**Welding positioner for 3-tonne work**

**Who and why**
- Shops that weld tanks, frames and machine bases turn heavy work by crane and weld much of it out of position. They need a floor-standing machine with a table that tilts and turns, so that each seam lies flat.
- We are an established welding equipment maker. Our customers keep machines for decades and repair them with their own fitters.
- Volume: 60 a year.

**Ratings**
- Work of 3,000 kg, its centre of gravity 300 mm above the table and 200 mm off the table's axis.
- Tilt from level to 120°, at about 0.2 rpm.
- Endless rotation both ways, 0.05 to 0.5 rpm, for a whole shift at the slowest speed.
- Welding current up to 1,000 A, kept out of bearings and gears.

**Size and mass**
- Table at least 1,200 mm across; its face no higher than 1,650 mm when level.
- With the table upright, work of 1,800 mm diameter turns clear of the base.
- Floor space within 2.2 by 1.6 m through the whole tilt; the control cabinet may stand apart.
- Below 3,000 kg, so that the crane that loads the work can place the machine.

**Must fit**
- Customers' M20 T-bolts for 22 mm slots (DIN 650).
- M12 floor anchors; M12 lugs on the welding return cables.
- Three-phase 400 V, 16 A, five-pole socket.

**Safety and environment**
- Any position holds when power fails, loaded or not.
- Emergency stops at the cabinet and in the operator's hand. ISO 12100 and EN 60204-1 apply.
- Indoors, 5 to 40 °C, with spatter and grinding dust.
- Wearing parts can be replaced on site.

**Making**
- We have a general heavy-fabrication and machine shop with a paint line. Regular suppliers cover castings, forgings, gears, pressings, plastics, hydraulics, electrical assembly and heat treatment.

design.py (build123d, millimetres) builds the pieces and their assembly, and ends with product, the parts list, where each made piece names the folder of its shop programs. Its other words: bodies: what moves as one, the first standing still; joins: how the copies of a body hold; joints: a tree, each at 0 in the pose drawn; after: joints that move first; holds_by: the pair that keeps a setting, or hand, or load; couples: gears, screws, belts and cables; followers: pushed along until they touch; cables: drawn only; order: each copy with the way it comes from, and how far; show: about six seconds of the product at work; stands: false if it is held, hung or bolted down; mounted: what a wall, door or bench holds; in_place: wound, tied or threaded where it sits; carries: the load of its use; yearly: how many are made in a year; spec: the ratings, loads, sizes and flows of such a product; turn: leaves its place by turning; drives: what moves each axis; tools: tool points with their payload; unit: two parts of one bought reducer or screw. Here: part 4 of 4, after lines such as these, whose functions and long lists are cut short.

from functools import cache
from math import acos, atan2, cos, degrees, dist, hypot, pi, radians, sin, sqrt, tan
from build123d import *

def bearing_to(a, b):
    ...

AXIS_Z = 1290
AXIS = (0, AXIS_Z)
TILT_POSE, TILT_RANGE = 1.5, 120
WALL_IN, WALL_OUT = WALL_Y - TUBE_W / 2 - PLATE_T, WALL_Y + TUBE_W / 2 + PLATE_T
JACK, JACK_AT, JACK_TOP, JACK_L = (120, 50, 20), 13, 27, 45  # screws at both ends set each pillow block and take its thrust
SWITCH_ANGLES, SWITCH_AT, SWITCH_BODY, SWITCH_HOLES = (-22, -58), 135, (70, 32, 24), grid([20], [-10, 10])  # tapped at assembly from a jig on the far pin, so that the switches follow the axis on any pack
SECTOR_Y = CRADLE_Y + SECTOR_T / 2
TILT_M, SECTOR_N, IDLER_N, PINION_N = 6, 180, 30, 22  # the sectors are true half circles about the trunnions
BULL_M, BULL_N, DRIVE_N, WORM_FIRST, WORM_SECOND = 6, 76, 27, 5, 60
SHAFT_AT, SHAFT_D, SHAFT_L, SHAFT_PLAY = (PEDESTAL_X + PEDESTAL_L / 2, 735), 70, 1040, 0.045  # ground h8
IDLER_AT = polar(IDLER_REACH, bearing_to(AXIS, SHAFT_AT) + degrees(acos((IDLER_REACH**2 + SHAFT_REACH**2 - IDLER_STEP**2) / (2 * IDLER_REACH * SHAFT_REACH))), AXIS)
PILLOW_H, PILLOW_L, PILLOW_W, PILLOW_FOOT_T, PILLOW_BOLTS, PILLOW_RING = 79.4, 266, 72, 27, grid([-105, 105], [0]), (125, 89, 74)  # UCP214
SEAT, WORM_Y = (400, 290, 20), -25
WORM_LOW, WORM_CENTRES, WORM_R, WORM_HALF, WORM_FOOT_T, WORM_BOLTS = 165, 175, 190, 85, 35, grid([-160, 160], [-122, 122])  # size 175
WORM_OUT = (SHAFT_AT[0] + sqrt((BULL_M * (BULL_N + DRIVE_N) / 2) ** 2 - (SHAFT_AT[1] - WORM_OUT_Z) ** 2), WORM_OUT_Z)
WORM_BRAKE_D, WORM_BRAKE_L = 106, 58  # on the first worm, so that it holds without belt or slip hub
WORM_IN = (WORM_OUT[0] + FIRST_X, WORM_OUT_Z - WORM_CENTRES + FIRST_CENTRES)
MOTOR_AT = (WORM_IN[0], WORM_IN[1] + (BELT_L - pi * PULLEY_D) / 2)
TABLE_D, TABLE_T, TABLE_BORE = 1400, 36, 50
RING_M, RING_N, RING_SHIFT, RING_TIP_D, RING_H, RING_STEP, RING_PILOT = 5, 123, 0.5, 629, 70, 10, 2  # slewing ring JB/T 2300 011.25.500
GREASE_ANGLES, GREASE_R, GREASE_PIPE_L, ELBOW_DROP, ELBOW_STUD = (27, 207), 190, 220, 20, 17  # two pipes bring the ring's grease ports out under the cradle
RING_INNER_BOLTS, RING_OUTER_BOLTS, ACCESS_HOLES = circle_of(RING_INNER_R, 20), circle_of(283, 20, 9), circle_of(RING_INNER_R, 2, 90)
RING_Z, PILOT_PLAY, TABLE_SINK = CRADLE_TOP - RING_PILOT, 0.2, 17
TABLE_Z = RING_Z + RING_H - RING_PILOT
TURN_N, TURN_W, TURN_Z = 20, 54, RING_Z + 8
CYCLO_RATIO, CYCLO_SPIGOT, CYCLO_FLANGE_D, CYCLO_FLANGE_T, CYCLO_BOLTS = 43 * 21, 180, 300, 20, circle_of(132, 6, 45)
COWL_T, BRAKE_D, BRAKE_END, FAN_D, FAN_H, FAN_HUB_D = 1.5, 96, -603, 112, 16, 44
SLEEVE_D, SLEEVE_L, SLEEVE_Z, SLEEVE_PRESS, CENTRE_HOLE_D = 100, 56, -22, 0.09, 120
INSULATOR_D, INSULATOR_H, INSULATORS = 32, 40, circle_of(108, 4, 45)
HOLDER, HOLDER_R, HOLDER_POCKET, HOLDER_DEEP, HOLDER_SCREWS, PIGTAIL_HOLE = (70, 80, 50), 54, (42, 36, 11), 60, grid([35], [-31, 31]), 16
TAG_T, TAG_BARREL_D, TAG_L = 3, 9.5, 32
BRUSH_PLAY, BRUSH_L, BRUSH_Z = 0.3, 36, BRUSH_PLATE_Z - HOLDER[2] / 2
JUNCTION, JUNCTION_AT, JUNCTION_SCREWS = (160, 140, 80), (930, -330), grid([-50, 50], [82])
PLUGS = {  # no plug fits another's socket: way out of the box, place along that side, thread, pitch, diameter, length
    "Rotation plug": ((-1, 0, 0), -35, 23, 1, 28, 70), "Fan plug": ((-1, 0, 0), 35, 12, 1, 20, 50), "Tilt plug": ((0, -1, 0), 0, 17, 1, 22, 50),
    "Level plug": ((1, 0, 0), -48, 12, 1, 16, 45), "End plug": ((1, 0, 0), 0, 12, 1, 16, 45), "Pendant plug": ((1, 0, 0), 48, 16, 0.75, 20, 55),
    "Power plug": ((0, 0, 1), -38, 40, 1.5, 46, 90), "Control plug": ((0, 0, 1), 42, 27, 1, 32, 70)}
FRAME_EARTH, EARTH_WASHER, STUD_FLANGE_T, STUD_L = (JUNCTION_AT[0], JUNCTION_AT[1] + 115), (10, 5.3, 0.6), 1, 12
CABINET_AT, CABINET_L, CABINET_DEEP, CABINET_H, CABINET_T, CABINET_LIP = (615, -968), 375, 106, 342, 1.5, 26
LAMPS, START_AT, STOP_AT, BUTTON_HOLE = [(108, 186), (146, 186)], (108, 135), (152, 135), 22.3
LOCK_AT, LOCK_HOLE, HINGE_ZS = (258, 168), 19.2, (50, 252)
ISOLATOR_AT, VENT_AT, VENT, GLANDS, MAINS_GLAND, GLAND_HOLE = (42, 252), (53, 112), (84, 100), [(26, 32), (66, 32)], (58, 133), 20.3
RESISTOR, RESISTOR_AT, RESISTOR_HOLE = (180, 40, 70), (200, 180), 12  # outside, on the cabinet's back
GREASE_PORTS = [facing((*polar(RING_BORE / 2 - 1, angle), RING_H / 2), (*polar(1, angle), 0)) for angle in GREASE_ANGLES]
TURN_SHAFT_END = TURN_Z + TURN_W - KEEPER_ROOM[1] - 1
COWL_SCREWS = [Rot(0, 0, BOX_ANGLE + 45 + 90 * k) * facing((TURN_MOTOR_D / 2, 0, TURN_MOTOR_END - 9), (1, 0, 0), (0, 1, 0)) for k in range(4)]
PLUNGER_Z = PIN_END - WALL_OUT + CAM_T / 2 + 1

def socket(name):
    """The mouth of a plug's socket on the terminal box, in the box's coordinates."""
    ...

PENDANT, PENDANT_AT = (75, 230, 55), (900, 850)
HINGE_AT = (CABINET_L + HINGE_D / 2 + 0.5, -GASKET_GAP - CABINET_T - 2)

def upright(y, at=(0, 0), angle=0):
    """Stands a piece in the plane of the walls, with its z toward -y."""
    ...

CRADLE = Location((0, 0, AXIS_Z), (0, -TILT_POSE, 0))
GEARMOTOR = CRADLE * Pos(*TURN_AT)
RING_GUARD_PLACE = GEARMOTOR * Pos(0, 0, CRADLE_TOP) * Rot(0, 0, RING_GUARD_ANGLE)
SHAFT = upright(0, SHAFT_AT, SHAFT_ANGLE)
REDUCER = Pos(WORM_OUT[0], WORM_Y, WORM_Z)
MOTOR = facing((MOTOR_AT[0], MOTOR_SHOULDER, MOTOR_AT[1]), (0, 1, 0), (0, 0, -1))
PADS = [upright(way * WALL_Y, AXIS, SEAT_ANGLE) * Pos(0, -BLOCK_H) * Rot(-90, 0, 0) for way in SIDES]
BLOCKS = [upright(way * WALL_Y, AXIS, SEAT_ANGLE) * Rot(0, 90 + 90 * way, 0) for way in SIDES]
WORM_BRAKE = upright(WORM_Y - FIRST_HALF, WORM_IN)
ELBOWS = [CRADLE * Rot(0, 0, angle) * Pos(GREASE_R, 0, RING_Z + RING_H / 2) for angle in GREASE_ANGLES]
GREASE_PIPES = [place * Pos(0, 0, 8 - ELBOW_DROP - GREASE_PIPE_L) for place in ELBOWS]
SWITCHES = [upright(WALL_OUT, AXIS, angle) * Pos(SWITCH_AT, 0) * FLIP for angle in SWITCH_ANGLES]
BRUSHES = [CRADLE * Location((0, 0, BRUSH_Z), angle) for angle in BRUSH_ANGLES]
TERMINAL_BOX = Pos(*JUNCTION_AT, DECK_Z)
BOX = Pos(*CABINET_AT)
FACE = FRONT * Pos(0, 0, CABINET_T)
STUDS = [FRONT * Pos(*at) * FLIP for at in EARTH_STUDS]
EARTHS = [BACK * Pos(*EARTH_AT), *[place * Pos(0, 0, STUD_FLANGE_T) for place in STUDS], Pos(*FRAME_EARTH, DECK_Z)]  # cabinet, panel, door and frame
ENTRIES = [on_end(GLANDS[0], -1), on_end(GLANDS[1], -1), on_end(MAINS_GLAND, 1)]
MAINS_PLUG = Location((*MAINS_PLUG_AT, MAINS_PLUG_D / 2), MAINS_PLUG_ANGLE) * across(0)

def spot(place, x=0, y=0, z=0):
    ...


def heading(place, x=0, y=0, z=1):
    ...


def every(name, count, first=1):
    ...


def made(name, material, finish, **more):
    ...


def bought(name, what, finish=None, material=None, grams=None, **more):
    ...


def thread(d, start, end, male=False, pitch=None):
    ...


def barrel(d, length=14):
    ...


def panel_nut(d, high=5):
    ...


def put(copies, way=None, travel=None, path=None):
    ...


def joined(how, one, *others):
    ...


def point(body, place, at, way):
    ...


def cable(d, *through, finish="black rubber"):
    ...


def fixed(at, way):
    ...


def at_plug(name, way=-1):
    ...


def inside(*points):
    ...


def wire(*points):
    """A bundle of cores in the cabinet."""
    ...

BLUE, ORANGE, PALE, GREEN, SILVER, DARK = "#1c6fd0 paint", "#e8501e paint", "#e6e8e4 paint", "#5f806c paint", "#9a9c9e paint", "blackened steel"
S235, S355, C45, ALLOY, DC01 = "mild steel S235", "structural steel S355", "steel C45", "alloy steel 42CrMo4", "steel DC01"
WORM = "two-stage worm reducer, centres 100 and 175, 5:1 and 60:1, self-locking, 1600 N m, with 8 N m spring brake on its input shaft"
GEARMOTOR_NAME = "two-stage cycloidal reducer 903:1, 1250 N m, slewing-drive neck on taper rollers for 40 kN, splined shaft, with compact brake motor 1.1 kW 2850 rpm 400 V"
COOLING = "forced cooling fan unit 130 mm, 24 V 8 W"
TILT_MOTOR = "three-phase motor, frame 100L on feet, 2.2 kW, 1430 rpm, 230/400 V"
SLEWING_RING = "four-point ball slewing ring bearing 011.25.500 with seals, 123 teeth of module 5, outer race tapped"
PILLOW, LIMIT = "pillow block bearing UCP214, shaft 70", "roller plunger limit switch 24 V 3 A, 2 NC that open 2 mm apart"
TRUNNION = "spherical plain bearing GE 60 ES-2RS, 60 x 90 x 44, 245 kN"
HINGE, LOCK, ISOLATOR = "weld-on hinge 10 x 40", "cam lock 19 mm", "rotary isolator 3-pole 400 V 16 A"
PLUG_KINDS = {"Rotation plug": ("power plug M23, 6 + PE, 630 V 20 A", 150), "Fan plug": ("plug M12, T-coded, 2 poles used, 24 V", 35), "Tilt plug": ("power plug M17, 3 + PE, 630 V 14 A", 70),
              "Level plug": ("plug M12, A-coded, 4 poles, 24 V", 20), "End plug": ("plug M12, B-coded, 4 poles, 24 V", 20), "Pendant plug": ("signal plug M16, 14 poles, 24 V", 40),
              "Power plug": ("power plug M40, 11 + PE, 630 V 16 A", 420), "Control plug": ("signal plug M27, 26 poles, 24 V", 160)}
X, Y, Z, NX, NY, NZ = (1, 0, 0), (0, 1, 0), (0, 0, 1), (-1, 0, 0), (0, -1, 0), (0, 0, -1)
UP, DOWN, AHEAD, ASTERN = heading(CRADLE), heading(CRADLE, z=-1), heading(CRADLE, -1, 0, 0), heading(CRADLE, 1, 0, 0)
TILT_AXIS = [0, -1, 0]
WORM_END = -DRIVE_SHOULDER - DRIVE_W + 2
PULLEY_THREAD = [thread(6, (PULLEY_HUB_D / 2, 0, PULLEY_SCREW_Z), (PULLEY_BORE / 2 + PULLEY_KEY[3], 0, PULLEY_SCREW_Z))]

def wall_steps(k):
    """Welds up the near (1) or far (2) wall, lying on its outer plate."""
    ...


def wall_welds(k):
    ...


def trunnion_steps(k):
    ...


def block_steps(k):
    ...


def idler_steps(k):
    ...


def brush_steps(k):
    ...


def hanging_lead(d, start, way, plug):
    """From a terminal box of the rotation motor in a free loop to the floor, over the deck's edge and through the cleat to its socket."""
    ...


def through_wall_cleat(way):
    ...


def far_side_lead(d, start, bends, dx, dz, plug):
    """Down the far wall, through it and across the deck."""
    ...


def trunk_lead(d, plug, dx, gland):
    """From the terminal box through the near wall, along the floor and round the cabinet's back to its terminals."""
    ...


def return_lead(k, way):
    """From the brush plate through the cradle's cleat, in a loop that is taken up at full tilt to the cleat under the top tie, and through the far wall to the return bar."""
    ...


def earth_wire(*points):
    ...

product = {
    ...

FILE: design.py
    "pieces": {
        **{k: v for name in ("Near wall plate", "Far wall plate", "Inner wall plate", "Front strip", "Back strip", "Bearing pad", "Nose cap", "Foot plate", "Sole plate",
                             "Knee brace", "Lifting lug", "Cross beam", "Top tie", "Deck web", "Rear web", "Deck plate", "Reducer seat", "Pedestal", "Pedestal cap", "Motor plate",
                             "Jack lug", "Bar pad", "Guard post", "Hood pedestal", "Stop block", "Belt lug")
           for k, v in made(name, S235, BLUE).items()},
        **{k: v for name in ("Cradle top", "Cradle side", "Cradle end", "Front rib", "Rear rib", "Centre tube", "Trunnion rib", "Cleat pad") for k, v in made(name, S235, ORANGE).items()},
        **{k: v for name in ("Cabinet shell", "Switch end", "Mains end", "Control panel", "Cabinet door", "Mullion") for k, v in made(name, DC01, PALE).items()},
        **{k: v for name in ("Block pack", "Pillow pack", "Reducer pack") for k, v in made(name, DC01, DARK).items()},
        **made("Panel gasket", "foam", "black rubber"), **made("Door gasket", "foam", "black rubber"), **made("Cable roller", "HDPE", "black plastic"),
        **made("Stop lug", S355, ORANGE), **made("Idler eccentric", ALLOY, "steel"),
        **made("Ring guard", DC01, ORANGE), **made("Ring guard foot", S235, ORANGE),
        **{k: v for name in ("Rear cover", "Belt guard", "Guard end", "Guard back", "Pinion guard", "Guard plate", "Hood", "Hood stand") for k, v in made(name, DC01, BLUE).items()},
        **made("Leg", S355, BLUE), **made("Idler stub", S355, BLUE), **made("Rating plate", "aluminium 5052-H32", "aluminium"),
        **made("Trunnion block", C45, "#6c6d72 steel"), **made("Trunnion pin", C45, "steel"),
        **made("Pointer cap", "stainless steel 304", "stainless steel"), **made("Limit cam", S235, DARK), **made("Sector", C45, "#75767c steel"),
        **made("Idler", ALLOY, DARK), **made("Tilt pinion", ALLOY, DARK), **made("Drive pinion", ALLOY, DARK), **made("Rotation pinion", ALLOY, DARK),
        **made("Bull gear", ALLOY, DARK), **made("Cross shaft", ALLOY, "steel"), **made("End washer", S355, DARK), **made("Pinion keeper", C45, DARK),
        **made("Table", S355, "#8c8a84 steel"), **made("Return spindle", C45, "steel"), **made("Return sleeve", "copper", "copper"), **made("Brush plate", "copper", "copper"),
        **made("Return bar", "copper", "copper"), **made("Brush holder", "brass C360", "brass"), **made("Brush spring", "stainless steel 304", "stainless steel"),
        **{k: v for name, size in (("Block screw", "M16x55"), ("Pin screw", "M12x40"), ("Sector screw", "M12x50"), ("Cam screw", "M8x25"), ("Switch screw", "M5x35"),
                                   ("End screw", "M16x35"), ("Pillow screw", "M20x55"), ("Reducer screw", "M16x60"), ("Motor screw", "M10x40"), ("Ring screw", "M16x80"),
                                   ("Table screw", "M16x40"), ("Gearmotor screw", "M12x35"), ("Spindle screw", "M10x30"), ("Lug screw", "M10x20"), ("Insulator screw", "M10x25"),
                                   ("Holder screw", "M8x65"), ("Jack screw", "M16x45"), ("Post screw", "M8x110"), ("Cleat screw", "M6x35"),
                                   ("Terminal box screw", "M6x16"), ("Return cleat screw", "M8x50")) for k, v in bought(name, "ISO4762 " + size, DARK).items()},
        **bought("Guard screw", "ISO7380 M6x12"), **bought("Cowl screw", "ISO7380 M4x8"), **bought("Earth screw", "ISO7380 M5x12"), **bought("Earth nut", "ISO4032 M5"),
        **bought("Earth washer", "toothed lock washer DIN 6798 A 5.3", "zinc steel", "spring steel", 0.3),
        **bought("Cover screw", "ISO7380 M6x12"), **bought("Pointer screw", "ISO7380 M8x16"), **bought("Keeper screw", "ISO10642 M10x25"),
        **bought("Belt screw", "ISO4017 M10x80"), **bought("Belt nut", "ISO4032 M10"), **bought("Insert set screw", "ISO4026 M10x10"),
        **bought("Pulley set screw", "ISO4026 M6x10"), **bought("Motor nut", "ISO7040 M10"), **bought("Motor washer", "ISO7089 M10"),
        **bought("Block dowel", "ISO2338 12x50"), **bought("Sector dowel", "ISO2338 20x50"), **bought("Panel screw", "TAPPING 4.2x9.5"), **bought("Mounting screw", "ISO7380 M4x10"),
        **bought("Mounting nut", "ISO4032 M4"), **bought("Jack nut", "ISO4032 M16"), **bought("Pillow washer", "ISO7089 M20"),
        **bought("Lock washer", "wedge-lock washer pair DIN 25201-4 for M16", "zinc steel", "steel", 7), **bought("Cam washer", "large washer ISO 7093 for M8", "zinc steel", "steel", 6),
        **bought("Shim", "shim ring DIN 988 60 x 75 x 2", "steel", "steel", 25), **bought("Pigtail lug", "heavy tubular crimp lug, 25 mm2, palm 16 x 3, hole 8.4", "copper", "copper", 12),
        **bought("Cable cleat", "twin cable cleat with rubber inserts, 7 to 10 mm", "black plastic", "PA6", 22),
        **bought("Return cleat", "twin cable cleat with rubber inserts, 20 mm", "black plastic", "PA6", 80), **bought("Lug washer", "conical spring washer DIN 6796 for M10", "zinc steel", "spring steel", 6),
        **bought("Lift pin", "weld pin ISO 13918 UT 5x12", "steel", S235, 2), **bought("Blanking cap", "snap-in blanking cap 120 for 10 mm plate", "black plastic", "LDPE", 35),
        **bought("Earth stud", "weld stud ISO 13918 PT M5x12", "steel", S235, 2, threads=[thread(5, (0, 0, STUD_FLANGE_T), (0, 0, STUD_L), True)]),
        **bought("Pinion locking set", "keyless locking set, self-centring cone clamp 70 x 84, 4600 N m", "steel", "steel", 1750),
        **bought("Bull locking set", "keyless locking set, self-centring cone clamp 70 x 110, 7000 N m", "steel", "steel", 2800),
        **bought("Trunnion bush", TRUNNION, DARK, "bearing steel 100Cr6", 500), **bought("Trunnion ball", TRUNNION, DARK, "bearing steel 100Cr6", 560),
        **bought("Grease elbow", "grease line elbow M10x1, male and female", "brass", "brass", 28,
                 threads=[thread(10, (8, 0, 0), (ELBOW_STUD, 0, 0), True, 1), thread(10, (0, 0, -ELBOW_DROP), (0, 0, 9 - ELBOW_DROP), pitch=1)]),
        **bought("Grease pipe", "grease nipple extension M10x1 to M8x1, 220 long", "zinc steel", "steel", 120,
                 threads=[thread(10, (0, 0, GREASE_PIPE_L - 10), (0, 0, GREASE_PIPE_L), True, 1), thread(8, (0, 0, 0), (0, 0, 9), pitch=1)]),
        **bought("Grease nipple", "grease nipple DIN 71412 A M8x1", "zinc steel", "steel", 5, threads=[thread(8, (0, 0, 0), (0, 0, -5.5), True, 1)]),
        **bought("Idler bush", "graphite-plugged bronze flanged bush 80 x 96 x 49", "bronze", "bronze", 980),
        **bought("Pillow block", PILLOW, "dark grey paint", "cast iron", 5200),
        **bought("Pillow insert", PILLOW, "steel", "bearing steel 100Cr6", 1500, threads=[thread(10, (PILLOW_RING[1] / 2, 0, PILLOW_RING[2] / 2 - 7), (SHAFT_D / 2, 0, PILLOW_RING[2] / 2 - 7))]),
        **bought("Worm reducer", WORM, "#1f58a8 paint", "cast iron", 112000), **bought("Second worm", WORM, "steel", "steel", 13000), **bought("First worm", WORM, "steel", "steel", 2500),
        **bought("Worm brake", WORM, DARK, "steel", 2000),
        **bought("Worm wheel shaft", WORM, "bronze", "steel", 36000, threads=[thread(16, (0, 0, WORM_END), (0, 0, WORM_END + 36))]),
        **bought("Tilt motor", TILT_MOTOR, "grey paint", "aluminium", 17000), **bought("Tilt rotor", TILT_MOTOR, "steel", "steel", 8500),
        **bought("Pulley", "V-belt pulley SPA 125, one groove, bore 28", DARK, "cast iron", 1700, threads=PULLEY_THREAD),
        **bought("Slip pulley", "V-belt pulley SPA 125 on a friction torque limiter set to 15 N m, bore 28", DARK, "cast iron", 1950, threads=PULLEY_THREAD),
        **bought("V-belt", "V-belt SPA 1250", "black rubber", "rubber", 140, flexible=True),
        **bought("Slewing ring inner", SLEWING_RING, DARK, "alloy steel 42CrMo4", 29000, threads=[thread(10, spot(place, z=1), spot(place, z=12), pitch=1) for place in GREASE_PORTS]),
        **bought("Slewing ring gear", SLEWING_RING, "#66676b steel", "alloy steel 42CrMo4", 43000, threads=[thread(16, (x, y, RING_H), (x, y, RING_H - 32)) for x, y in RING_OUTER_BOLTS]),
        **bought("Cycloidal reducer", GEARMOTOR_NAME, GREEN, "cast iron", 56000),
        **bought("Cycloidal output", GEARMOTOR_NAME, "steel", "steel", 20000, threads=[thread(10, (0, 0, TURN_SHAFT_END), (0, 0, TURN_SHAFT_END - 22))]),
        **bought("Rotation motor", GEARMOTOR_NAME, SILVER, "aluminium", 7600, threads=[thread(4, spot(place, z=-COWL_T - 0.2), spot(place, z=-COWL_T - 10.2)) for place in COWL_SCREWS]),
        **bought("Rotation rotor", GEARMOTOR_NAME, "steel", "steel", 3400),
        **bought("Fan cowl", COOLING, SILVER, "steel", 650), **bought("Cooling fan", COOLING, "black plastic", "PA6", 180),
        **bought("Limit switch", LIMIT, "grey paint", "zinc", 190), **bought("Switch plunger", LIMIT, "steel", "steel", 30),
        **bought("Insulator", "standoff insulator M10 x 40, male and female", "#9c2a20 plastic", "bakelite", 70,
                 threads=[thread(10, (0, 0, 0), (0, 0, -14), True), thread(10, (0, 0, INSULATOR_H), (0, 0, INSULATOR_H - 20))]),
        **bought("Brush", "copper-graphite earthing brush 42 x 36 x 36 with two pigtails of 25 mm2, 250 A", "#5a4034 plastic", "graphite", 230),
        **bought("Cable lug", "angled cable lug 150 mm2, M10", "copper", "copper", 120), **bought("Bar lug", "straight cable lug 150 mm2, M10", "copper", "copper", 120),
        **bought("Terminal box", "terminal box IP65 with eight different keyed sockets, 400 V 16 A", "grey paint", "aluminium", 1600,
                 threads=[thread(d, spot(socket(name)), spot(socket(name), z=-10), pitch=pitch) for name, (_, _, d, pitch, _, _) in PLUGS.items()]),
        **{k: v for name, (_, _, d, pitch, _, _) in PLUGS.items()
           for k, v in bought(name, PLUG_KINDS[name][0], "nickel", "brass", PLUG_KINDS[name][1], threads=[thread(d, (0, 0, 0), (0, 0, -8), True, pitch)]).items()},
        **bought("Mains plug", "mains plug IEC 60309, 400 V 16 A, 3P + N + E", "#c81e14 plastic", "PA6", 170),
        **bought("Grommet", "rubber grommet 40 x 34 x 10", "black rubber", "rubber", 8),
        **bought("Pendant", "control pendant 24 V with magnet back of 200 N, emergency stop, speed dial and six buttons", "yellow plastic", "ABS", 650),
        **bought("Hinge pin", HINGE, PALE, "mild steel S235", 20), **bought("Hinge socket", HINGE, PALE, "mild steel S235", 14),
        **bought("Lock body", LOCK, "chrome", "zinc", 14, threads=barrel(19, 6)), **bought("Lock plug", LOCK, "chrome", "zinc", 9),
        **bought("Lock tongue", LOCK, "zinc steel", "steel", 13), **bought("Lock nut", "lock nut M19x1.5", "zinc steel", "steel", 8, threads=panel_nut(19, 4)),
        **bought("Button nut", "panel nut M22x1.5", "black plastic", "PA6", 2, threads=panel_nut(22)), **bought("Gland nut", "gland locknut M20x1.5", "black plastic", "PA6", 2, threads=panel_nut(20)),
        **bought("Lamp", "signal lamp 22 mm 24 V", "#b01824 plastic", "PC", 20, threads=barrel(22)), **bought("Start button", "push button 22 mm 24 V, 1 NO", "#1f8a6a plastic", "PA6", 35, threads=barrel(22)),
        **bought("Emergency stop", "emergency stop button 22 mm 24 V, 2 NC", "#e02a22 plastic", "PA6", 45, threads=barrel(22)),
        **bought("Isolator", ISOLATOR, "yellow plastic", "PA6", 20, threads=barrel(22, 10)),
        **bought("Isolator body", ISOLATOR, "grey plastic", "PA6", 110, threads=panel_nut(22, 10)), **bought("Isolator knob", ISOLATOR, "#c81e14 plastic", "PA6", 15),
        **bought("Filter fan", "filter fan IP54, 24 V 3 W, 40 m3/h", "#a4a4a4 plastic", "ABS V0", 180), **bought("Outlet filter", "outlet grille with filter mat, IP54", "#a4a4a4 plastic", "ABS V0", 60),
        **bought("Gland", "cable gland M20x1.5", "black plastic", "PA6", 10, threads=barrel(20, 8)),
        **bought("Lower rail", "DIN rail 35 x 7.5 x 280", "zinc steel", "steel", 95), **bought("Upper rail", "DIN rail 35 x 7.5 x 175", "zinc steel", "steel", 60),
        **bought("Terminal row", "18 triple-level DIN rail terminals 2.5 mm2 and one earth terminal", "grey plastic", "PA6", 170), **bought("Motor breaker", "motor breaker 400 V 4 to 6.3 A", "grey plastic", "PA6", 260),
        **bought("Power supply", "DIN rail power supply 230 V to 24 V 60 W, short-circuit proof", "grey plastic", "PC", 220), **bought("Main breaker", "circuit breaker 3-pole 400 V C16 A", "white plastic", "PA6", 340),
        **bought("Contactor", "contactor 3-pole 400 V 12 A, coil 24 V, 1 NO auxiliary", "dark grey plastic", "PA6", 220),
        **bought("Reversing contactor", "reversing contactor pair 400 V 9 A, coils 24 V, with mechanical interlock and 2 NC auxiliaries", "dark grey plastic", "PA6", 450),
        **bought("Phase relay", "phase sequence and phase failure relay 400 V, 1 changeover contact", "grey plastic", "PA6", 80),
        **bought("Braking resistor", "braking resistor 400 ohm 200 W, IP54, with thermal switch, in a slotted guard", "zinc steel", "aluminium", 750),
        **bought("Inverter", "frequency inverter 400 V 1.5 kW with torque limit, brake chopper and brake relay, for side mounting", "dark grey plastic", "PC-ABS V0", 1300),
    },
    "bodies": {
        "frame": [],
        "cradle": ["Cradle top-1", *every("Cradle side", 2), *every("Cradle end", 2), "Front rib-1", "Rear rib-1", "Centre tube-1", *every("Trunnion rib", 4), *every("Trunnion pin", 2),
                   *every("Pin screw", 12), *every("Sector", 2), *every("Sector screw", 48), *every("Sector dowel", 4), "Pointer cap-1", *every("Pointer screw", 3), "Limit cam-1",
                   *every("Cam screw", 3), "Slewing ring inner-1", *every("Ring screw", 20), "Cycloidal reducer-1", "Rotation motor-1", *every("Gearmotor screw", 6), *every("Insulator", 4),
                   "Brush plate-1", *every("Cable lug", 2), *every("Lug screw", 2), *every("Insulator screw", 4), *every("Brush holder", 4), *every("Brush", 4), *every("Brush spring", 4),
                   *every("Holder screw", 8), "Fan cowl-1", "Cooling fan-1", *every("Cowl screw", 4), *every("Shim", 2), *every("Cam washer", 3), *every("Pigtail lug", 8),
                   *every("Lock washer", 20, 9), *every("Trunnion ball", 2), *every("Stop lug", 2), "Cleat pad-1", "Return cleat-1", "Return cleat screw-1", *every("Lug washer", 2),
                   *every("Grease elbow", 2), *every("Grease pipe", 2), *every("Grease nipple", 2, 3),
                   "Ring guard-1", "Ring guard foot-1", *every("Guard screw", 2, 7)],
        "table": ["Table-1", "Slewing ring gear-1", *every("Table screw", 20), "Return spindle-1", "Return sleeve-1", *every("Spindle screw", 4), "End washer-4", "Lock washer-4", "End screw-4"],
        "rotation pinion": ["Cycloidal output-1", "Rotation pinion-1", "Pinion keeper-1", "Keeper screw-1"],
        "rotation rotor": ["Rotation rotor-1"],
        "near idler": ["Idler-1", "Idler bush-1"],
        "far idler": ["Idler-2", "Idler bush-2"],
        "cross shaft": ["Cross shaft-1", *every("Tilt pinion", 2), *every("Pinion locking set", 2), "Bull gear-1", "Bull locking set-1", *every("Pillow insert", 2), *every("Insert set screw", 2)],
        "cable roller": ["Cable roller-1"],
        "worm wheel": ["Worm wheel shaft-1", "Drive pinion-1", "End washer-3", "Lock washer-3", "End screw-3"],
        "second worm": ["Second worm-1"],
        "first worm": ["First worm-1", "Pulley-1", "Pulley set screw-1"],
        "tilt rotor": ["Tilt rotor-1", "Slip pulley-1", "Pulley set screw-2"],
        "level plunger": ["Switch plunger-1"],
        "end plunger": ["Switch plunger-2"],
        "door": ["Cabinet door-1", *every("Hinge socket", 2), "Lock body-1", "Lock nut-1", "Earth stud-2", "Earth washer-3", "Earth nut-3", "Door gasket-1", "Lift pin-1"],
        "lock": ["Lock plug-1", "Lock tongue-1"],
    },
    "joins": [  # MAG fillet welds on frame and cradle, TIG on guards and cabinet, stud welds for the earth studs; the beads are not drawn
        *wall_welds(1), *wall_welds(2), *joined("weld", "Deck plate-1", *every("Deck web", 3), "Rear web-1", "Reducer seat-1", *every("Pedestal", 2), "Hood pedestal-1"),
        *[pair for k in (1, 2) for pair in joined("weld", f"Pedestal-{k}", f"Pedestal cap-{k}", *every("Jack lug", 2, 2 * k - 1))], ["Far wall plate-1", "Bar pad-1", "weld"],
        *joined("weld", "Inner wall plate-2", *every("Stop block", 2)), *joined("weld", "Cradle side-2", *every("Stop lug", 2)), ["Centre tube-1", "Cleat pad-1", "weld"], ["Motor plate-1", "Belt lug-1", "weld"],
        *[[f"Pinion guard-{(k + 1) // 2}", f"Guard post-{k}", "weld"] for k in range(1, 5)], *joined("weld", "Belt guard-1", *every("Guard end", 2)), ["Hood stand-1", "Hood-1", "weld"], ["Ring guard-1", "Ring guard foot-1", "weld"],
        ["Control panel-1", "Earth stud-1", "weld"], *joined("weld", "Cabinet door-1", "Earth stud-2", "Lift pin-1"),
        ["Panel gasket-1", "Control panel-1", "glue"], ["Door gasket-1", "Cabinet door-1", "glue"],
        *joined("weld", "Cradle top-1", "Centre tube-1", *every("Trunnion rib", 4), "Front rib-1", "Rear rib-1", *every("Cradle side", 2), *every("Cradle end", 2)),
        *joined("weld", "Centre tube-1", *every("Trunnion rib", 4)),
        *joined("weld", "Cradle side-1", *every("Trunnion rib", 2), "Rear rib-1", *every("Cradle end", 2)),
        *joined("weld", "Cradle side-2", *every("Trunnion rib", 2, 3), "Rear rib-1", "Front rib-1", *every("Cradle end", 2)),
        *joined("weld", "Cabinet shell-1", "Switch end-1", "Mains end-1", *every("Mullion", 3)), *joined("weld", "Mains end-1", *every("Hinge pin", 2)), *joined("weld", "Cabinet door-1", *every("Hinge socket", 2)),
        *[[f"{a}-{k}", f"{b}-{k}", "press"] for a, b in (("Trunnion bush", "Trunnion block"), ("Idler bush", "Idler")) for k in (1, 2)],
        # A locking set slides on loose; its screws then draw the cones into a press fit on the shaft and in the hub
        *[pair for k in (1, 2) for pair in joined("press", f"Pinion locking set-{k}", "Cross shaft-1", f"Tilt pinion-{k}")], *joined("press", "Bull locking set-1", "Cross shaft-1", "Bull gear-1"),
        # The dowel holes of each pair are reamed together, the sectors' on the bench and the blocks' on the frame; each piece's program reams its own
        *[[f"Block dowel-{k}", f"Bearing pad-{(k + 1) // 2}", "press"] for k in range(1, 5)], *[[f"Sector dowel-{k}", f"Cradle side-{(k + 1) // 2}", "press"] for k in range(1, 5)],
        ["Return sleeve-1", "Return spindle-1", "press"], ["Rating plate-1", "Near wall plate-1", "glue"], ["Pendant-1", "Far wall plate-1", "magnet"],
        *[[f"Grommet-{k + 1}", plate, "snap"] for k, plate in enumerate(("Near wall plate-1", "Inner wall plate-1", "Inner wall plate-2", *["Far wall plate-1"] * 3))],
        ["Filter fan-1", "Switch end-1", "snap"], ["Outlet filter-1", "Mains end-1", "snap"], ["Blanking cap-1", "Far wall plate-1", "snap"],
        *[[f"{name}-1", "Lower rail-1", "snap"] for name in ("Terminal row", "Motor breaker", "Power supply", "Main breaker")],
        *[[f"{name}-1", "Upper rail-1", "snap"] for name in ("Phase relay", "Contactor", "Reversing contactor")],
    ],
    "joints": [
        {"name": "tilt", "type": "hinge", "on": "frame", "moves": "cradle", "at": [0, 0, AXIS_Z], "axis": TILT_AXIS, "range": [-TILT_POSE, TILT_RANGE - TILT_POSE]},
        {"name": "rotation", "type": "hinge", "on": "cradle", "moves": "table", "at": spot(CRADLE, z=RING_Z + RING_H / 2), "axis": UP},
        *[{"name": name, "type": "hinge", "on": "cradle", "moves": name, "at": spot(GEARMOTOR, z=z), "axis": UP} for name, z in (("rotation pinion", 0), ("rotation rotor", -470))],
        *[{"name": name, "type": "hinge", "on": "frame", "moves": name, "at": [x, y, z], "axis": TILT_AXIS} for name, (x, z), y in (
            ("near idler", IDLER_AT, -SECTOR_Y), ("far idler", IDLER_AT, SECTOR_Y), ("cross shaft", SHAFT_AT, 0), ("worm wheel", WORM_OUT, WORM_Y), ("first worm", WORM_IN, WORM_Y), ("tilt rotor", MOTOR_AT, 0))],
        {"name": "second worm", "type": "hinge", "on": "frame", "moves": "second worm", "at": spot(REDUCER, z=WORM_LOW), "axis": list(X)},
        {"name": "cable roller", "type": "hinge", "on": "cross shaft", "moves": "cable roller", "at": [SHAFT_AT[0], 0, SHAFT_AT[1]], "axis": TILT_AXIS},
        *[{"name": name, "type": "slide", "on": "frame", "moves": name, "at": spot(place, z=PLUNGER_Z), "axis": heading(place, *X), "range": [0, 7]}
          for name, place in zip(("level plunger", "end plunger"), SWITCHES)],
        {"name": "door", "type": "hinge", "on": "frame", "moves": "door", "at": spot(BOX, *HINGE_AT, CABINET_H / 2), "axis": list(Z), "range": [0, 150], "after": {"lock": 90}, "holds_by": "hand"},
        {"name": "lock", "type": "hinge", "on": "door", "moves": "lock", "at": spot(FACE, *LOCK_AT), "axis": list(NY),
         "holds_by": ["Lock plug-1", "Lock body-1"]},  # a quarter turn between stops and detents inside the lock
    ],
    "couples": [
        {"follows": "near idler", "drive": "tilt", "ratio": -SECTOR_N / IDLER_N, "between": ["Idler-1", "Sector-1"]},
        {"follows": "far idler", "drive": "tilt", "ratio": -SECTOR_N / IDLER_N, "between": ["Idler-2", "Sector-2"]},
        {"follows": "cross shaft", "drive": "near idler", "ratio": -IDLER_N / PINION_N, "between": ["Tilt pinion-1", "Idler-1"]},
        {"follows": "worm wheel", "drive": "cross shaft", "ratio": -BULL_N / DRIVE_N, "between": ["Drive pinion-1", "Bull gear-1"]},
        {"follows": "second worm", "drive": "worm wheel", "ratio": WORM_SECOND, "between": ["Second worm-1", "Worm wheel shaft-1"], "unit": True},
        {"follows": "first worm", "drive": "second worm", "ratio": WORM_FIRST, "between": ["First worm-1", "Second worm-1"], "unit": True},
        {"follows": "tilt rotor", "drive": "first worm", "between": ["Slip pulley-1", "Pulley-1"], "belt": "V-belt-1"},
        {"follows": "rotation pinion", "drive": "rotation", "ratio": -RING_N / TURN_N, "between": ["Rotation pinion-1", "Slewing ring gear-1"]},
        {"follows": "rotation rotor", "drive": "rotation pinion", "ratio": CYCLO_RATIO, "between": ["Rotation rotor-1", "Cycloidal output-1"], "unit": True},
    ],
    "followers": [{"joint": name, "between": [f"Switch plunger-{k}", "Limit cam-1"], "toward": -1} for k, name in ((1, "level plunger"), (2, "end plunger"))],
    # Tilt: 1430 rpm through 6909:1 is 0.207 rpm; at the rating the reducer gives 990 of its 1600 N m. The peak is where the motor's pulley slips:
    # at 15 N m, which starts the self-locking worm from rest under the rated torque; the reducer's maker must confirm that peak.
    # Rotation: 2850 rpm through 5553:1 is 0.51 rpm at 50 Hz; at the rating the reducer gives 1170 of its 1250 N m, with 24 kN on its shaft and 35 MPa on the spline.
    # The peak is the inverter's torque limit, set to 2.5 N m at the motor; the reducer's maker must confirm those 1840 N m, and the inverter trips after 2 s.
    # Setting up: the eccentrics mesh the idlers with the sectors, packs and jack screws the pinions with the idlers; the far locking set is tightened last, with both sides bearing.
    # Set screws and the keeper's screw go in with threadlocker
    "drives": [
        {"joint": "tilt", "by": ["Tilt motor-1", "Tilt rotor-1"], "rated": 20000, "peak": 39000, "speed": 1.24, "brake": True},
        {"joint": "rotation", "by": ["Rotation motor-1", "Rotation rotor-1"], "rated": 7000, "peak": 11000, "speed": 3.08, "brake": True},
    ],
    "tools": [{"on": "Table-1", "at": spot(CRADLE, 0, 200, TABLE_Z + TABLE_T + 300), "payload_kg": 3000}],
    # Rails: mains 3 x 400 V 16 A with neutral and earth, by the isolator and then the main breaker; 24 V 2.5 A from the power supply for contactor coils, lamps, fans, pendant and limit switches.
    # Stop circuit: both emergency stops, the phase relay, the resistor's thermal switch and the second contact of each limit switch lie in series with the coil of the main contactor,
    # which feeds both drives; as it drops, both spring brakes close. The green button pulls it in and its auxiliary holds it; held down, the button bridges only the limit switches, to back off.
    # Rotation motor 400 V 2.5 A from the inverter, and its brake from the inverter's relay: power trunk, rotation plug, 7 x 1.5 mm2. Its fan 24 V 0.35 A: control trunk, fan plug, 2 x 0.75 mm2.
    # Braking resistor on the inverter's chopper: it takes the 240 W at most that a falling eccentric load gives back for half of each turn.
    # Tilt motor 400 V 5 A: motor breaker, reversing contactor, power trunk, tilt plug, 4 x 1.5 mm2; the worm's brake from the rectifier in its terminal box. It runs only while a pendant button is held.
    # Limit switches 24 V: the first contact breaks the coil of its own direction, the second opens 2 degrees on; control trunk, level and end plugs, 4 x 0.5 mm2. Past both stand the stop blocks.
    # Pendant 24 V and 10 k speed dial: control trunk, pendant plug, 14 x 0.34 mm2.
    # Welding return 1000 A: table, spindle, sleeve, four brushes, eight pigtails, holders, insulated plate, two leads of 150 mm2, return bar; it passes no bearing or gear. There are no encoders.
    # Earth: mains cord, cabinet stud, panel, door and terminals; power trunk, terminal box, frame and both motors.
    "cables": [
        hanging_lead(10, (84, -23, -491), -1, "Rotation"),
        hanging_lead(8, (76, 0, -618), 1, "Fan"),
        far_side_lead(7, point("frame", SWITCHES[0], (SWITCH_BODY[0] + 14, 0, SWITCH_BODY[2] / 2), X), [fixed((560, WALL_OUT + 13, 1050), (1, 0, -0.7)), *through_wall_cleat(1)], 8, 6, "Level"),
        far_side_lead(7, point("frame", SWITCHES[1], (SWITCH_BODY[0] + 14, 0, SWITCH_BODY[2] / 2), X), [fixed((200, WALL_OUT + 10, 1065), X), *through_wall_cleat(-1)], 7, -6, "End"),

        far_side_lead(10, fixed((PENDANT_AT[0], WALL_OUT + PENDANT[2] / 2, PENDANT_AT[1] - PENDANT[1] / 2), NZ),
                      [fixed((890, 690, 200), NZ), fixed((760, 780, 6), (-1, 0.6, 0)), fixed((700, 950, 6), Y), fixed((900, 1100, 6), X), fixed((1080, 930, 6), NY), fixed((1010, 740, 200), Z)], -7, 0, "Pendant"),
        cable(12, point("frame", MOTOR, (0, 122, -174), NZ), fixed((940, -330, 880), (0, -0.7, -1)), fixed((JUNCTION_AT[0], -505, 400), NZ), at_plug("Tilt")),
        cable(7, point("frame", MOTOR, (52.5, 122, -135), X), fixed((1010, -130, 830), (0.6, -0.5, -1)), point("frame", WORM_BRAKE, (0, WORM_BRAKE_D / 2 + 14, 42), NY)),
        trunk_lead(13, "Power", -7.5, 0),
        trunk_lead(11, "Control", 7.5, 1),
        cable(12, *inside(((42, 52, 231), NZ), ((48, 54, 190), (0.3, 0, -1)), ((115, *MAINS_GLAND), X)), point("frame", ENTRIES[2], (0, 0, -14), Z),
              point("frame", ENTRIES[2], (0, 0, 28), Z), point("frame", MAINS_PLUG, (0, 0, 0), Z)),  # mains cord to the isolator
        return_lead(0, -1), return_lead(1, 1),
        *[cable(7, *[point("cradle", place, at, way) for at, way in (((SLEEVE_D / 2 + BRUSH_L, y / 8, 0), X), ((HOLDER_R + HOLDER[0], y / 8, 0), X), ((146, 0.55 * y, -15), (0, y, -31)),
                                                                     ((HOLDER_R + x + TAG_L, y, -30), NX))], finish="copper") for place in BRUSHES for x, y in HOLDER_SCREWS],
        wire(((28, 40, 231), NZ), ((52, 74, 185), (1, 0.4, -1)), ((90, 74, 112), NZ)),  # isolator to main breaker
        wire(((88, 84, 32), NZ), ((70, 84, 16), NX), ((56, 84, 40), Z), ((62, 84, 150), Z), ((92, 86, 243), Z)),  # main breaker to main contactor
        wire(((68, 72, 233), NZ), ((77, 72, 220), X), ((86, 72, 243), Z)),  # and on to the phase relay
        wire(((115, 84, 32), NZ), ((135, 84, 14), X), ((175, 84, 14), X), ((190, 84, 27), Z)),  # main breaker to power supply
        wire(((100, 80, 301), Z), ((130, 86, 328), X), ((245, 86, 328), X), ((270, 86, 290), NZ)),  # main contactor to inverter
        wire(((115, 72, 243), NZ), ((142, 72, 116.5), NZ)),  # main contactor to motor breaker
        wire(((164, 82, 116.5), Z), ((150, 82, 243), Z)),  # motor breaker to reversing contactor
        wire(((200, 72, 243), NZ), ((222, 74, 150), (0.3, 0, -1)), ((250, 78, 97), NZ)),  # reversing contactor to terminals
        wire(((285, 78, 148), NZ), ((285, 78, 97), NZ)),  # inverter to terminals
        wire(((246, 88, 148), NZ), ((230, 86, 137), NX), ((208, 84, 165), (-0.4, 0, 1)), ((RESISTOR_AT[0], CABINET_DEEP - 6, RESISTOR_AT[1]), Y)),  # inverter to braking resistor
        wire(((190, 68, 117), Z), ((178, 47, 124), (-1, -0.3, 0.3)), ((158, 36.5, 135), NY)),  # 24 V to the emergency stop
        wire(((215, 88, 27), NZ), ((228, 88, 16), X), ((242, 88, 47), Z)),  # 24 V and 0 V to terminals
        wire(((32.5, 92, 140), X), ((80, 94, 126), X), ((222, 94, 126), X), ((238, 94, 97), NZ)),  # filter fan
        *[wire(((x, 92, z), NZ), ((x + 30, 90, 160), (1, 0, -0.6)), ((225, 90, 128 + k), X), ((258 + 5 * k, 90, 97), NZ)) for k, (x, z) in enumerate([(70, 233), (108, 243), (135, 243), (180, 243)])],  # relay and coils
        *[wire(((x, 36.5, z), Y), ((x + 30, 46, z - 6), X), ((238, 46, 124 + k), X), ((296 + 6 * k, 76, 97), NZ)) for k, (x, z) in enumerate([STOP_AT, START_AT, *LAMPS])],
        *[earth_wire(*way_in, point("frame", EARTHS[0], (0, 0, STUD_L - CABINET_T), NZ)) for way_in in (
            inside(((CABINET_L + CABINET_T - 8, MAINS_GLAND[0] + 7, MAINS_GLAND[1]), NX), ((342, 78, 122), (-0.5, 1, -0.3))), inside(((326, 76, 97), Z)),
            [point("frame", STUDS[0], (0, 0, STUD_L), Z), *inside(((250, 24, 116), X), ((320, 50, 114), (1, 1, 0)))],
            [point("door", STUDS[1], (0, 0, STUD_L), Z), *inside(((350, 35, 85), (0.3, 1, 0)))])],
        earth_wire(point("frame", TERMINAL_BOX, (0, JUNCTION[1] / 2, 30), Y), point("frame", EARTHS[3], (0, 3, 3), NZ)),
    ],
    "order": [
        wall_steps(1), put("@wall 1"),
        put([*every("Deck web", 3), "Rear web-1", "Cross beam-1", "Motor plate-1", "Top tie-1"], Y, 100),
        wall_steps(2), put("@wall 2", Y, 200),
        put("Deck plate-1", NX, 1000), put(["Reducer seat-1", *every("Pedestal", 2), "Hood pedestal-1"], Z, 100), put(every("Pedestal cap", 2), Z, 100),
        put(every("Jack lug", 4)[::2], NX, 40), put(every("Jack lug", 4)[1::2], X, 40), put("Belt lug-1", NZ, 40),
        put("Rating plate-1", NY, 10), put(["Grommet-1", "Grommet-3"], NY, 20), put(["Grommet-2", *every("Grommet", 3, 4)], Y, 20),
        put([*every("Reducer pack", 2), *every("Pillow pack", 2)], Z, 40),
        put(["Worm reducer-1", "Worm wheel shaft-1", "Second worm-1", "First worm-1", "Worm brake-1"], X, 700), put(every("Lock washer", 4, 5), Z, 20), put(every("Reducer screw", 4), Z, 70),
        {"group": "cross shaft", "steps": [
            put("Cross shaft-1"), put("Tilt pinion-1", NY, 90), put("Pinion locking set-1", Y, SHAFT_L), put(["Pillow block-1", "Pillow insert-1"], Y, SHAFT_L), put("Cable roller-1", Y, SHAFT_L),
            put("Bull gear-1", Y, 420), put("Bull locking set-1", Y, 420), put(["Pillow block-2", "Pillow insert-2"], Y, 220), put(every("Insert set screw", 2), heading(SHAFT, *X), 20),
            put("Tilt pinion-2", Y, 90), put("Pinion locking set-2", Y, 90)]},
        put("@cross shaft", path=[[0, -6, JACK_TOP + 1], [-900, 0, 0]]), put(every("Pillow washer", 4), Z, 20), put(every("Pillow screw", 4), Z, 65),
        *[put(every(name, 4)[k::2], way, 50) for k, way in enumerate((NX, X)) for name in ("Jack nut", "Jack screw")],
        put("Drive pinion-1", path=[[0, 70, 0], [600, 0, 0]]), put("End washer-3", Y, 20), put("Lock washer-3", Y, 20), put("End screw-3", Y, 45),
        {"group": "hood", "steps": [put("Hood stand-1"), put("Hood-1", NY, 20)]}, put("@hood", path=[[60, 0, 0], [0, 140, 0], [600, 0, 0]]), put(every("Guard screw", 2, 5), X, 20),
        *idler_steps(1), *idler_steps(2),
        put(["Tilt motor-1", "Tilt rotor-1"], Z, 420),
        put(every("Motor nut", 2), Z, 30), put(every("Motor nut", 2, 3), NZ, 30), put(every("Motor washer", 4), X, 20), put(every("Motor screw", 4), X, 50),
        put("Belt nut-1", NZ, 20), put("Belt screw-1", NZ, 65),
        put("Guard back-1", path=[[0, 70, 0], [0, 0, 800]]), put(every("Guard screw", 2, 3), NX, 20), put(["Pulley-1", "Slip pulley-1"], Y, 60), put(every("Pulley set screw", 2), X, 20),
        {"put": ["V-belt-1"], "in_place": "wound"},  # slipped over the pulleys with the motor let down in its slots
        {"group": "belt guard", "steps": [put("Belt guard-1"), put("Guard end-1", NZ, 20), put("Guard end-2", Z, 20)]},
        put("@belt guard", path=[[0, 70, 0], [0, 0, 800]]), put(every("Guard screw", 2), NX, 20),
        put(["Earth washer-4", "Cable cleat-1"], Z, 30), put(["Earth screw-2", "Cleat screw-1"], Z, 40), put("Cable cleat-2", Y, 30), put("Cleat screw-2", Y, 40),
        put("Terminal box-1", Z, 100), put(every("Terminal box screw", 2), Z, 25), put(["Rotation plug-1", "Fan plug-1"], path=[[-20, 0, 0], [0, 0, 120], [600, 0, 0]]),
        put(["Level plug-1", "End plug-1", "Pendant plug-1"], X, 20), put("Tilt plug-1", NY, 20), put(["Power plug-1", "Control plug-1"], Z, 20),
        put(every("Insulator", 2, 5), Y, 30), put("Return bar-1", Y, 20), put([*every("Bar lug", 2), *every("Insulator screw", 2, 5)], Y, 30), put(every("Lug washer", 2, 3), Y, 20), put(every("Lug screw", 2, 3), Y, 40),
        put("Return cleat-2", NZ, 40), put("Return cleat screw-2", NZ, 55),
        {"group": "cradle", "steps": [
            put("Cradle top-1"), put("Centre tube-1", DOWN, 50), put([*every("Trunnion rib", 4), "Front rib-1", "Rear rib-1"], DOWN, 200),
            put("Cradle side-1", NY, 50), put("Cradle side-2", Y, 50), put("Cradle end-1", AHEAD, 50), put("Cradle end-2", ASTERN, 50),
            put(every("Stop lug", 2), Y, 50), put("Cleat pad-1", DOWN, 100),
            *trunnion_steps(1), *trunnion_steps(2),
            {"group": "ring", "steps": [put(["Slewing ring inner-1", "Slewing ring gear-1"]), *[put(f"Grease elbow-{k + 1}", heading(place, *NX), 30) for k, place in enumerate(ELBOWS)]]},
            put("@ring", UP, 50), put(every("Lock washer", 20, 9), UP, 20), put(every("Ring screw", 20), UP, 90), put(every("Grease pipe", 2), DOWN, 230), put(every("Grease nipple", 2, 3), DOWN, 15),
            put(["Cycloidal reducer-1", "Cycloidal output-1", "Rotation motor-1", "Rotation rotor-1"], DOWN, 400), put(every("Gearmotor screw", 6), DOWN, 50),
            put(["Fan cowl-1", "Cooling fan-1"], DOWN, 60), *[put(f"Cowl screw-{k + 1}", heading(GEARMOTOR * place), 12) for k, place in enumerate(COWL_SCREWS)],
            put("Rotation pinion-1", UP, 70), put("Pinion keeper-1", UP, 20), put("Keeper screw-1", UP, 35),
            {"group": "ring guard", "steps": [put("Ring guard-1"), put("Ring guard foot-1", heading(RING_GUARD_PLACE, *X), 40)]},
            put("@ring guard", UP, 80), put(every("Guard screw", 2, 7), UP, 20),
            put(every("Insulator", 4), DOWN, 30), put("Brush plate-1", DOWN, 150), put([*every("Cable lug", 2), *every("Insulator screw", 4)], DOWN, 40),
            put(every("Lug washer", 2), DOWN, 20), put(every("Lug screw", 2), DOWN, 40),
            *block_steps(1), *block_steps(2)]},
        put(every("Block pack", 2), heading(PADS[0]), 20), put("@cradle", heading(upright(0, AXIS, bearing_to(IDLER_AT, AXIS)), *X), 900),
        put(every("Block dowel", 4), heading(PADS[0]), 70), put(every("Block screw", 8), heading(PADS[0]), 70),
        *[put(f"Grease nipple-{k + 1}", heading(place, *X), 15) for k, place in enumerate(BLOCKS)], put("Blanking cap-1", Y, 20),
        put("Pointer cap-1", NY, 20), put(every("Pointer screw", 3), NY, 25), put("Limit cam-1", Y, 20), put(every("Cam washer", 3), Y, 10), put(every("Cam screw", 3), Y, 35),
        *[put([f"Limit switch-{k}", f"Switch plunger-{k}"], Y, 40) for k in (1, 2)], put(every("Switch screw", 4), Y, 45),
        {"group": "table", "steps": [put("Return spindle-1"), put("Return sleeve-1", DOWN, 70), put("Table-1", UP, 30), put(every("Spindle screw", 4), DOWN, 230),
                                     put("End washer-4", DOWN, 20), put("Lock washer-4", DOWN, 20), put("End screw-4", DOWN, 45)]},
        put("@table", UP, 250), put(every("Table screw", 20), UP, 60),
        *[step for k in (1, 2, 3, 4) for step in brush_steps(k)], put("Return cleat-1", DOWN, 60), put("Return cleat screw-1", AHEAD, 55),
        put("Rear cover-1", (1, 0, 1), 60), put(every("Cover screw", 8)[::2], Z, 20), put(every("Cover screw", 8)[1::2], X, 20), put("Pendant-1", Y, 30),
        {"group": "cabinet", "steps": [
            put("Cabinet shell-1"), put("Switch end-1", NX, 20), put("Mains end-1", X, 20), put(every("Mullion", 3), NY, 20), put(every("Hinge pin", 2), X, 20),
            put("Lower rail-1", path=[[0, -20, 30], [-360, 0, 0]]), put("Inverter-1", path=[[0, -2, 0], [-170, 0, 0], [0, -120, 0]]), put("Upper rail-1", path=[[-14, -10, 0], [0, -120, 0]]),
            put("Braking resistor-1", Y, 20), put(every("Mounting screw", 8), Y, 20), put([*every("Mounting nut", 3), *every("Mounting nut", 4, 5)], NY, 130),
            put("Mounting nut-4", path=[[0, -15, 0], [-20, 0, 0], [0, -120, 0]]),
            put("Earth screw-1", Y, 20), put("Earth washer-1", NY, 130), put("Earth nut-1", NY, 130),
            put(["Filter fan-1", *every("Gland", 2)], NX, 40), put(["Isolator-1", "Isolator knob-1"], NX, 70), put(["Gland-3", "Outlet filter-1"], X, 20),
            put("Isolator body-1", path=[[30, 0, 0], [0, -120, 0]]), put(every("Gland nut", 2), path=[[45, 0, 0], [0, 0, 20], [0, -120, 0]]),
            put("Gland nut-3", path=[[-10, 0, 0], [0, 0, -25], [-30, 0, 0], [0, -120, 0]]),
            put("Terminal row-1", path=[[0, -12, 0], [14, 0, 0], [0, -110, 0]]), put("Power supply-1", path=[[0, -12, 0], [-20, 0, 0], [0, -110, 0]]),
            put(["Motor breaker-1", "Main breaker-1", "Phase relay-1", "Contactor-1", "Reversing contactor-1"], NY, 110),
            {"group": "panel", "steps": [put("Control panel-1"), *[put(name, Y, 20) for name in ("Earth stud-1", "Earth washer-2", "Earth nut-2", "Panel gasket-1")],
                                         put([*every("Lamp", 2), "Start button-1", "Emergency stop-1"], NY, 50), put(every("Button nut", 4), Y, 50)]},
            {"group": "door", "steps": [put("Cabinet door-1"), put(every("Hinge socket", 2), NY, 20),
                                        *[put(name, Y, 20) for name in ("Lift pin-1", "Earth stud-2", "Earth washer-3", "Earth nut-3", "Door gasket-1")],
                                        put(["Lock body-1", "Lock plug-1"], NY, 20), put("Lock nut-1", Y, 15)]},
            put("@door", path=[[0, 0, 16], [0, -80, 0]]) | {"turn": {"at": spot(BOX, *HINGE_AT), "axis": list(Z), "angle": 90}},
            put("Lock tongue-1", path=[[0, 8, 0], [-80, 0, 0], [0, -60, 0]]), put("@panel", NY, 60), put(every("Panel screw", 4), NY, 20)]},
        put("@cabinet", NY, 100), put("Mains plug-1", Z, 100),
    ],
    "show": [{"move": {"rotation": 120}, "seconds": 1.2}, {"move": {"tilt": 45, "rotation": 240}, "seconds": 1.3}, {"move": {"tilt": 88.5}, "seconds": 1},
             {"move": {"rotation": 480}, "seconds": 1.5, "steady": True}, {"move": {"tilt": 0}, "seconds": 1.5}],
    "carries": [{"on": ["Table-1"], "newtons": 29430}],
    "stands": False,
    "mounted": [*every("Foot plate", 4), "Cabinet shell-1"],  # both are anchored to the floor through their holes; the anchors are the site's
    "spec": {"grams": 2200000, "volts": 400, "watts": 3300,
             "flows": [{"of": "grease", "bar": 10, "in": spot(pipe, z=-9), "out": spot(CRADLE * Pos(0, 0, RING_Z) * port, z=36), "bore": 1.5} for pipe, port in zip(GREASE_PIPES, GREASE_PORTS)]},
}
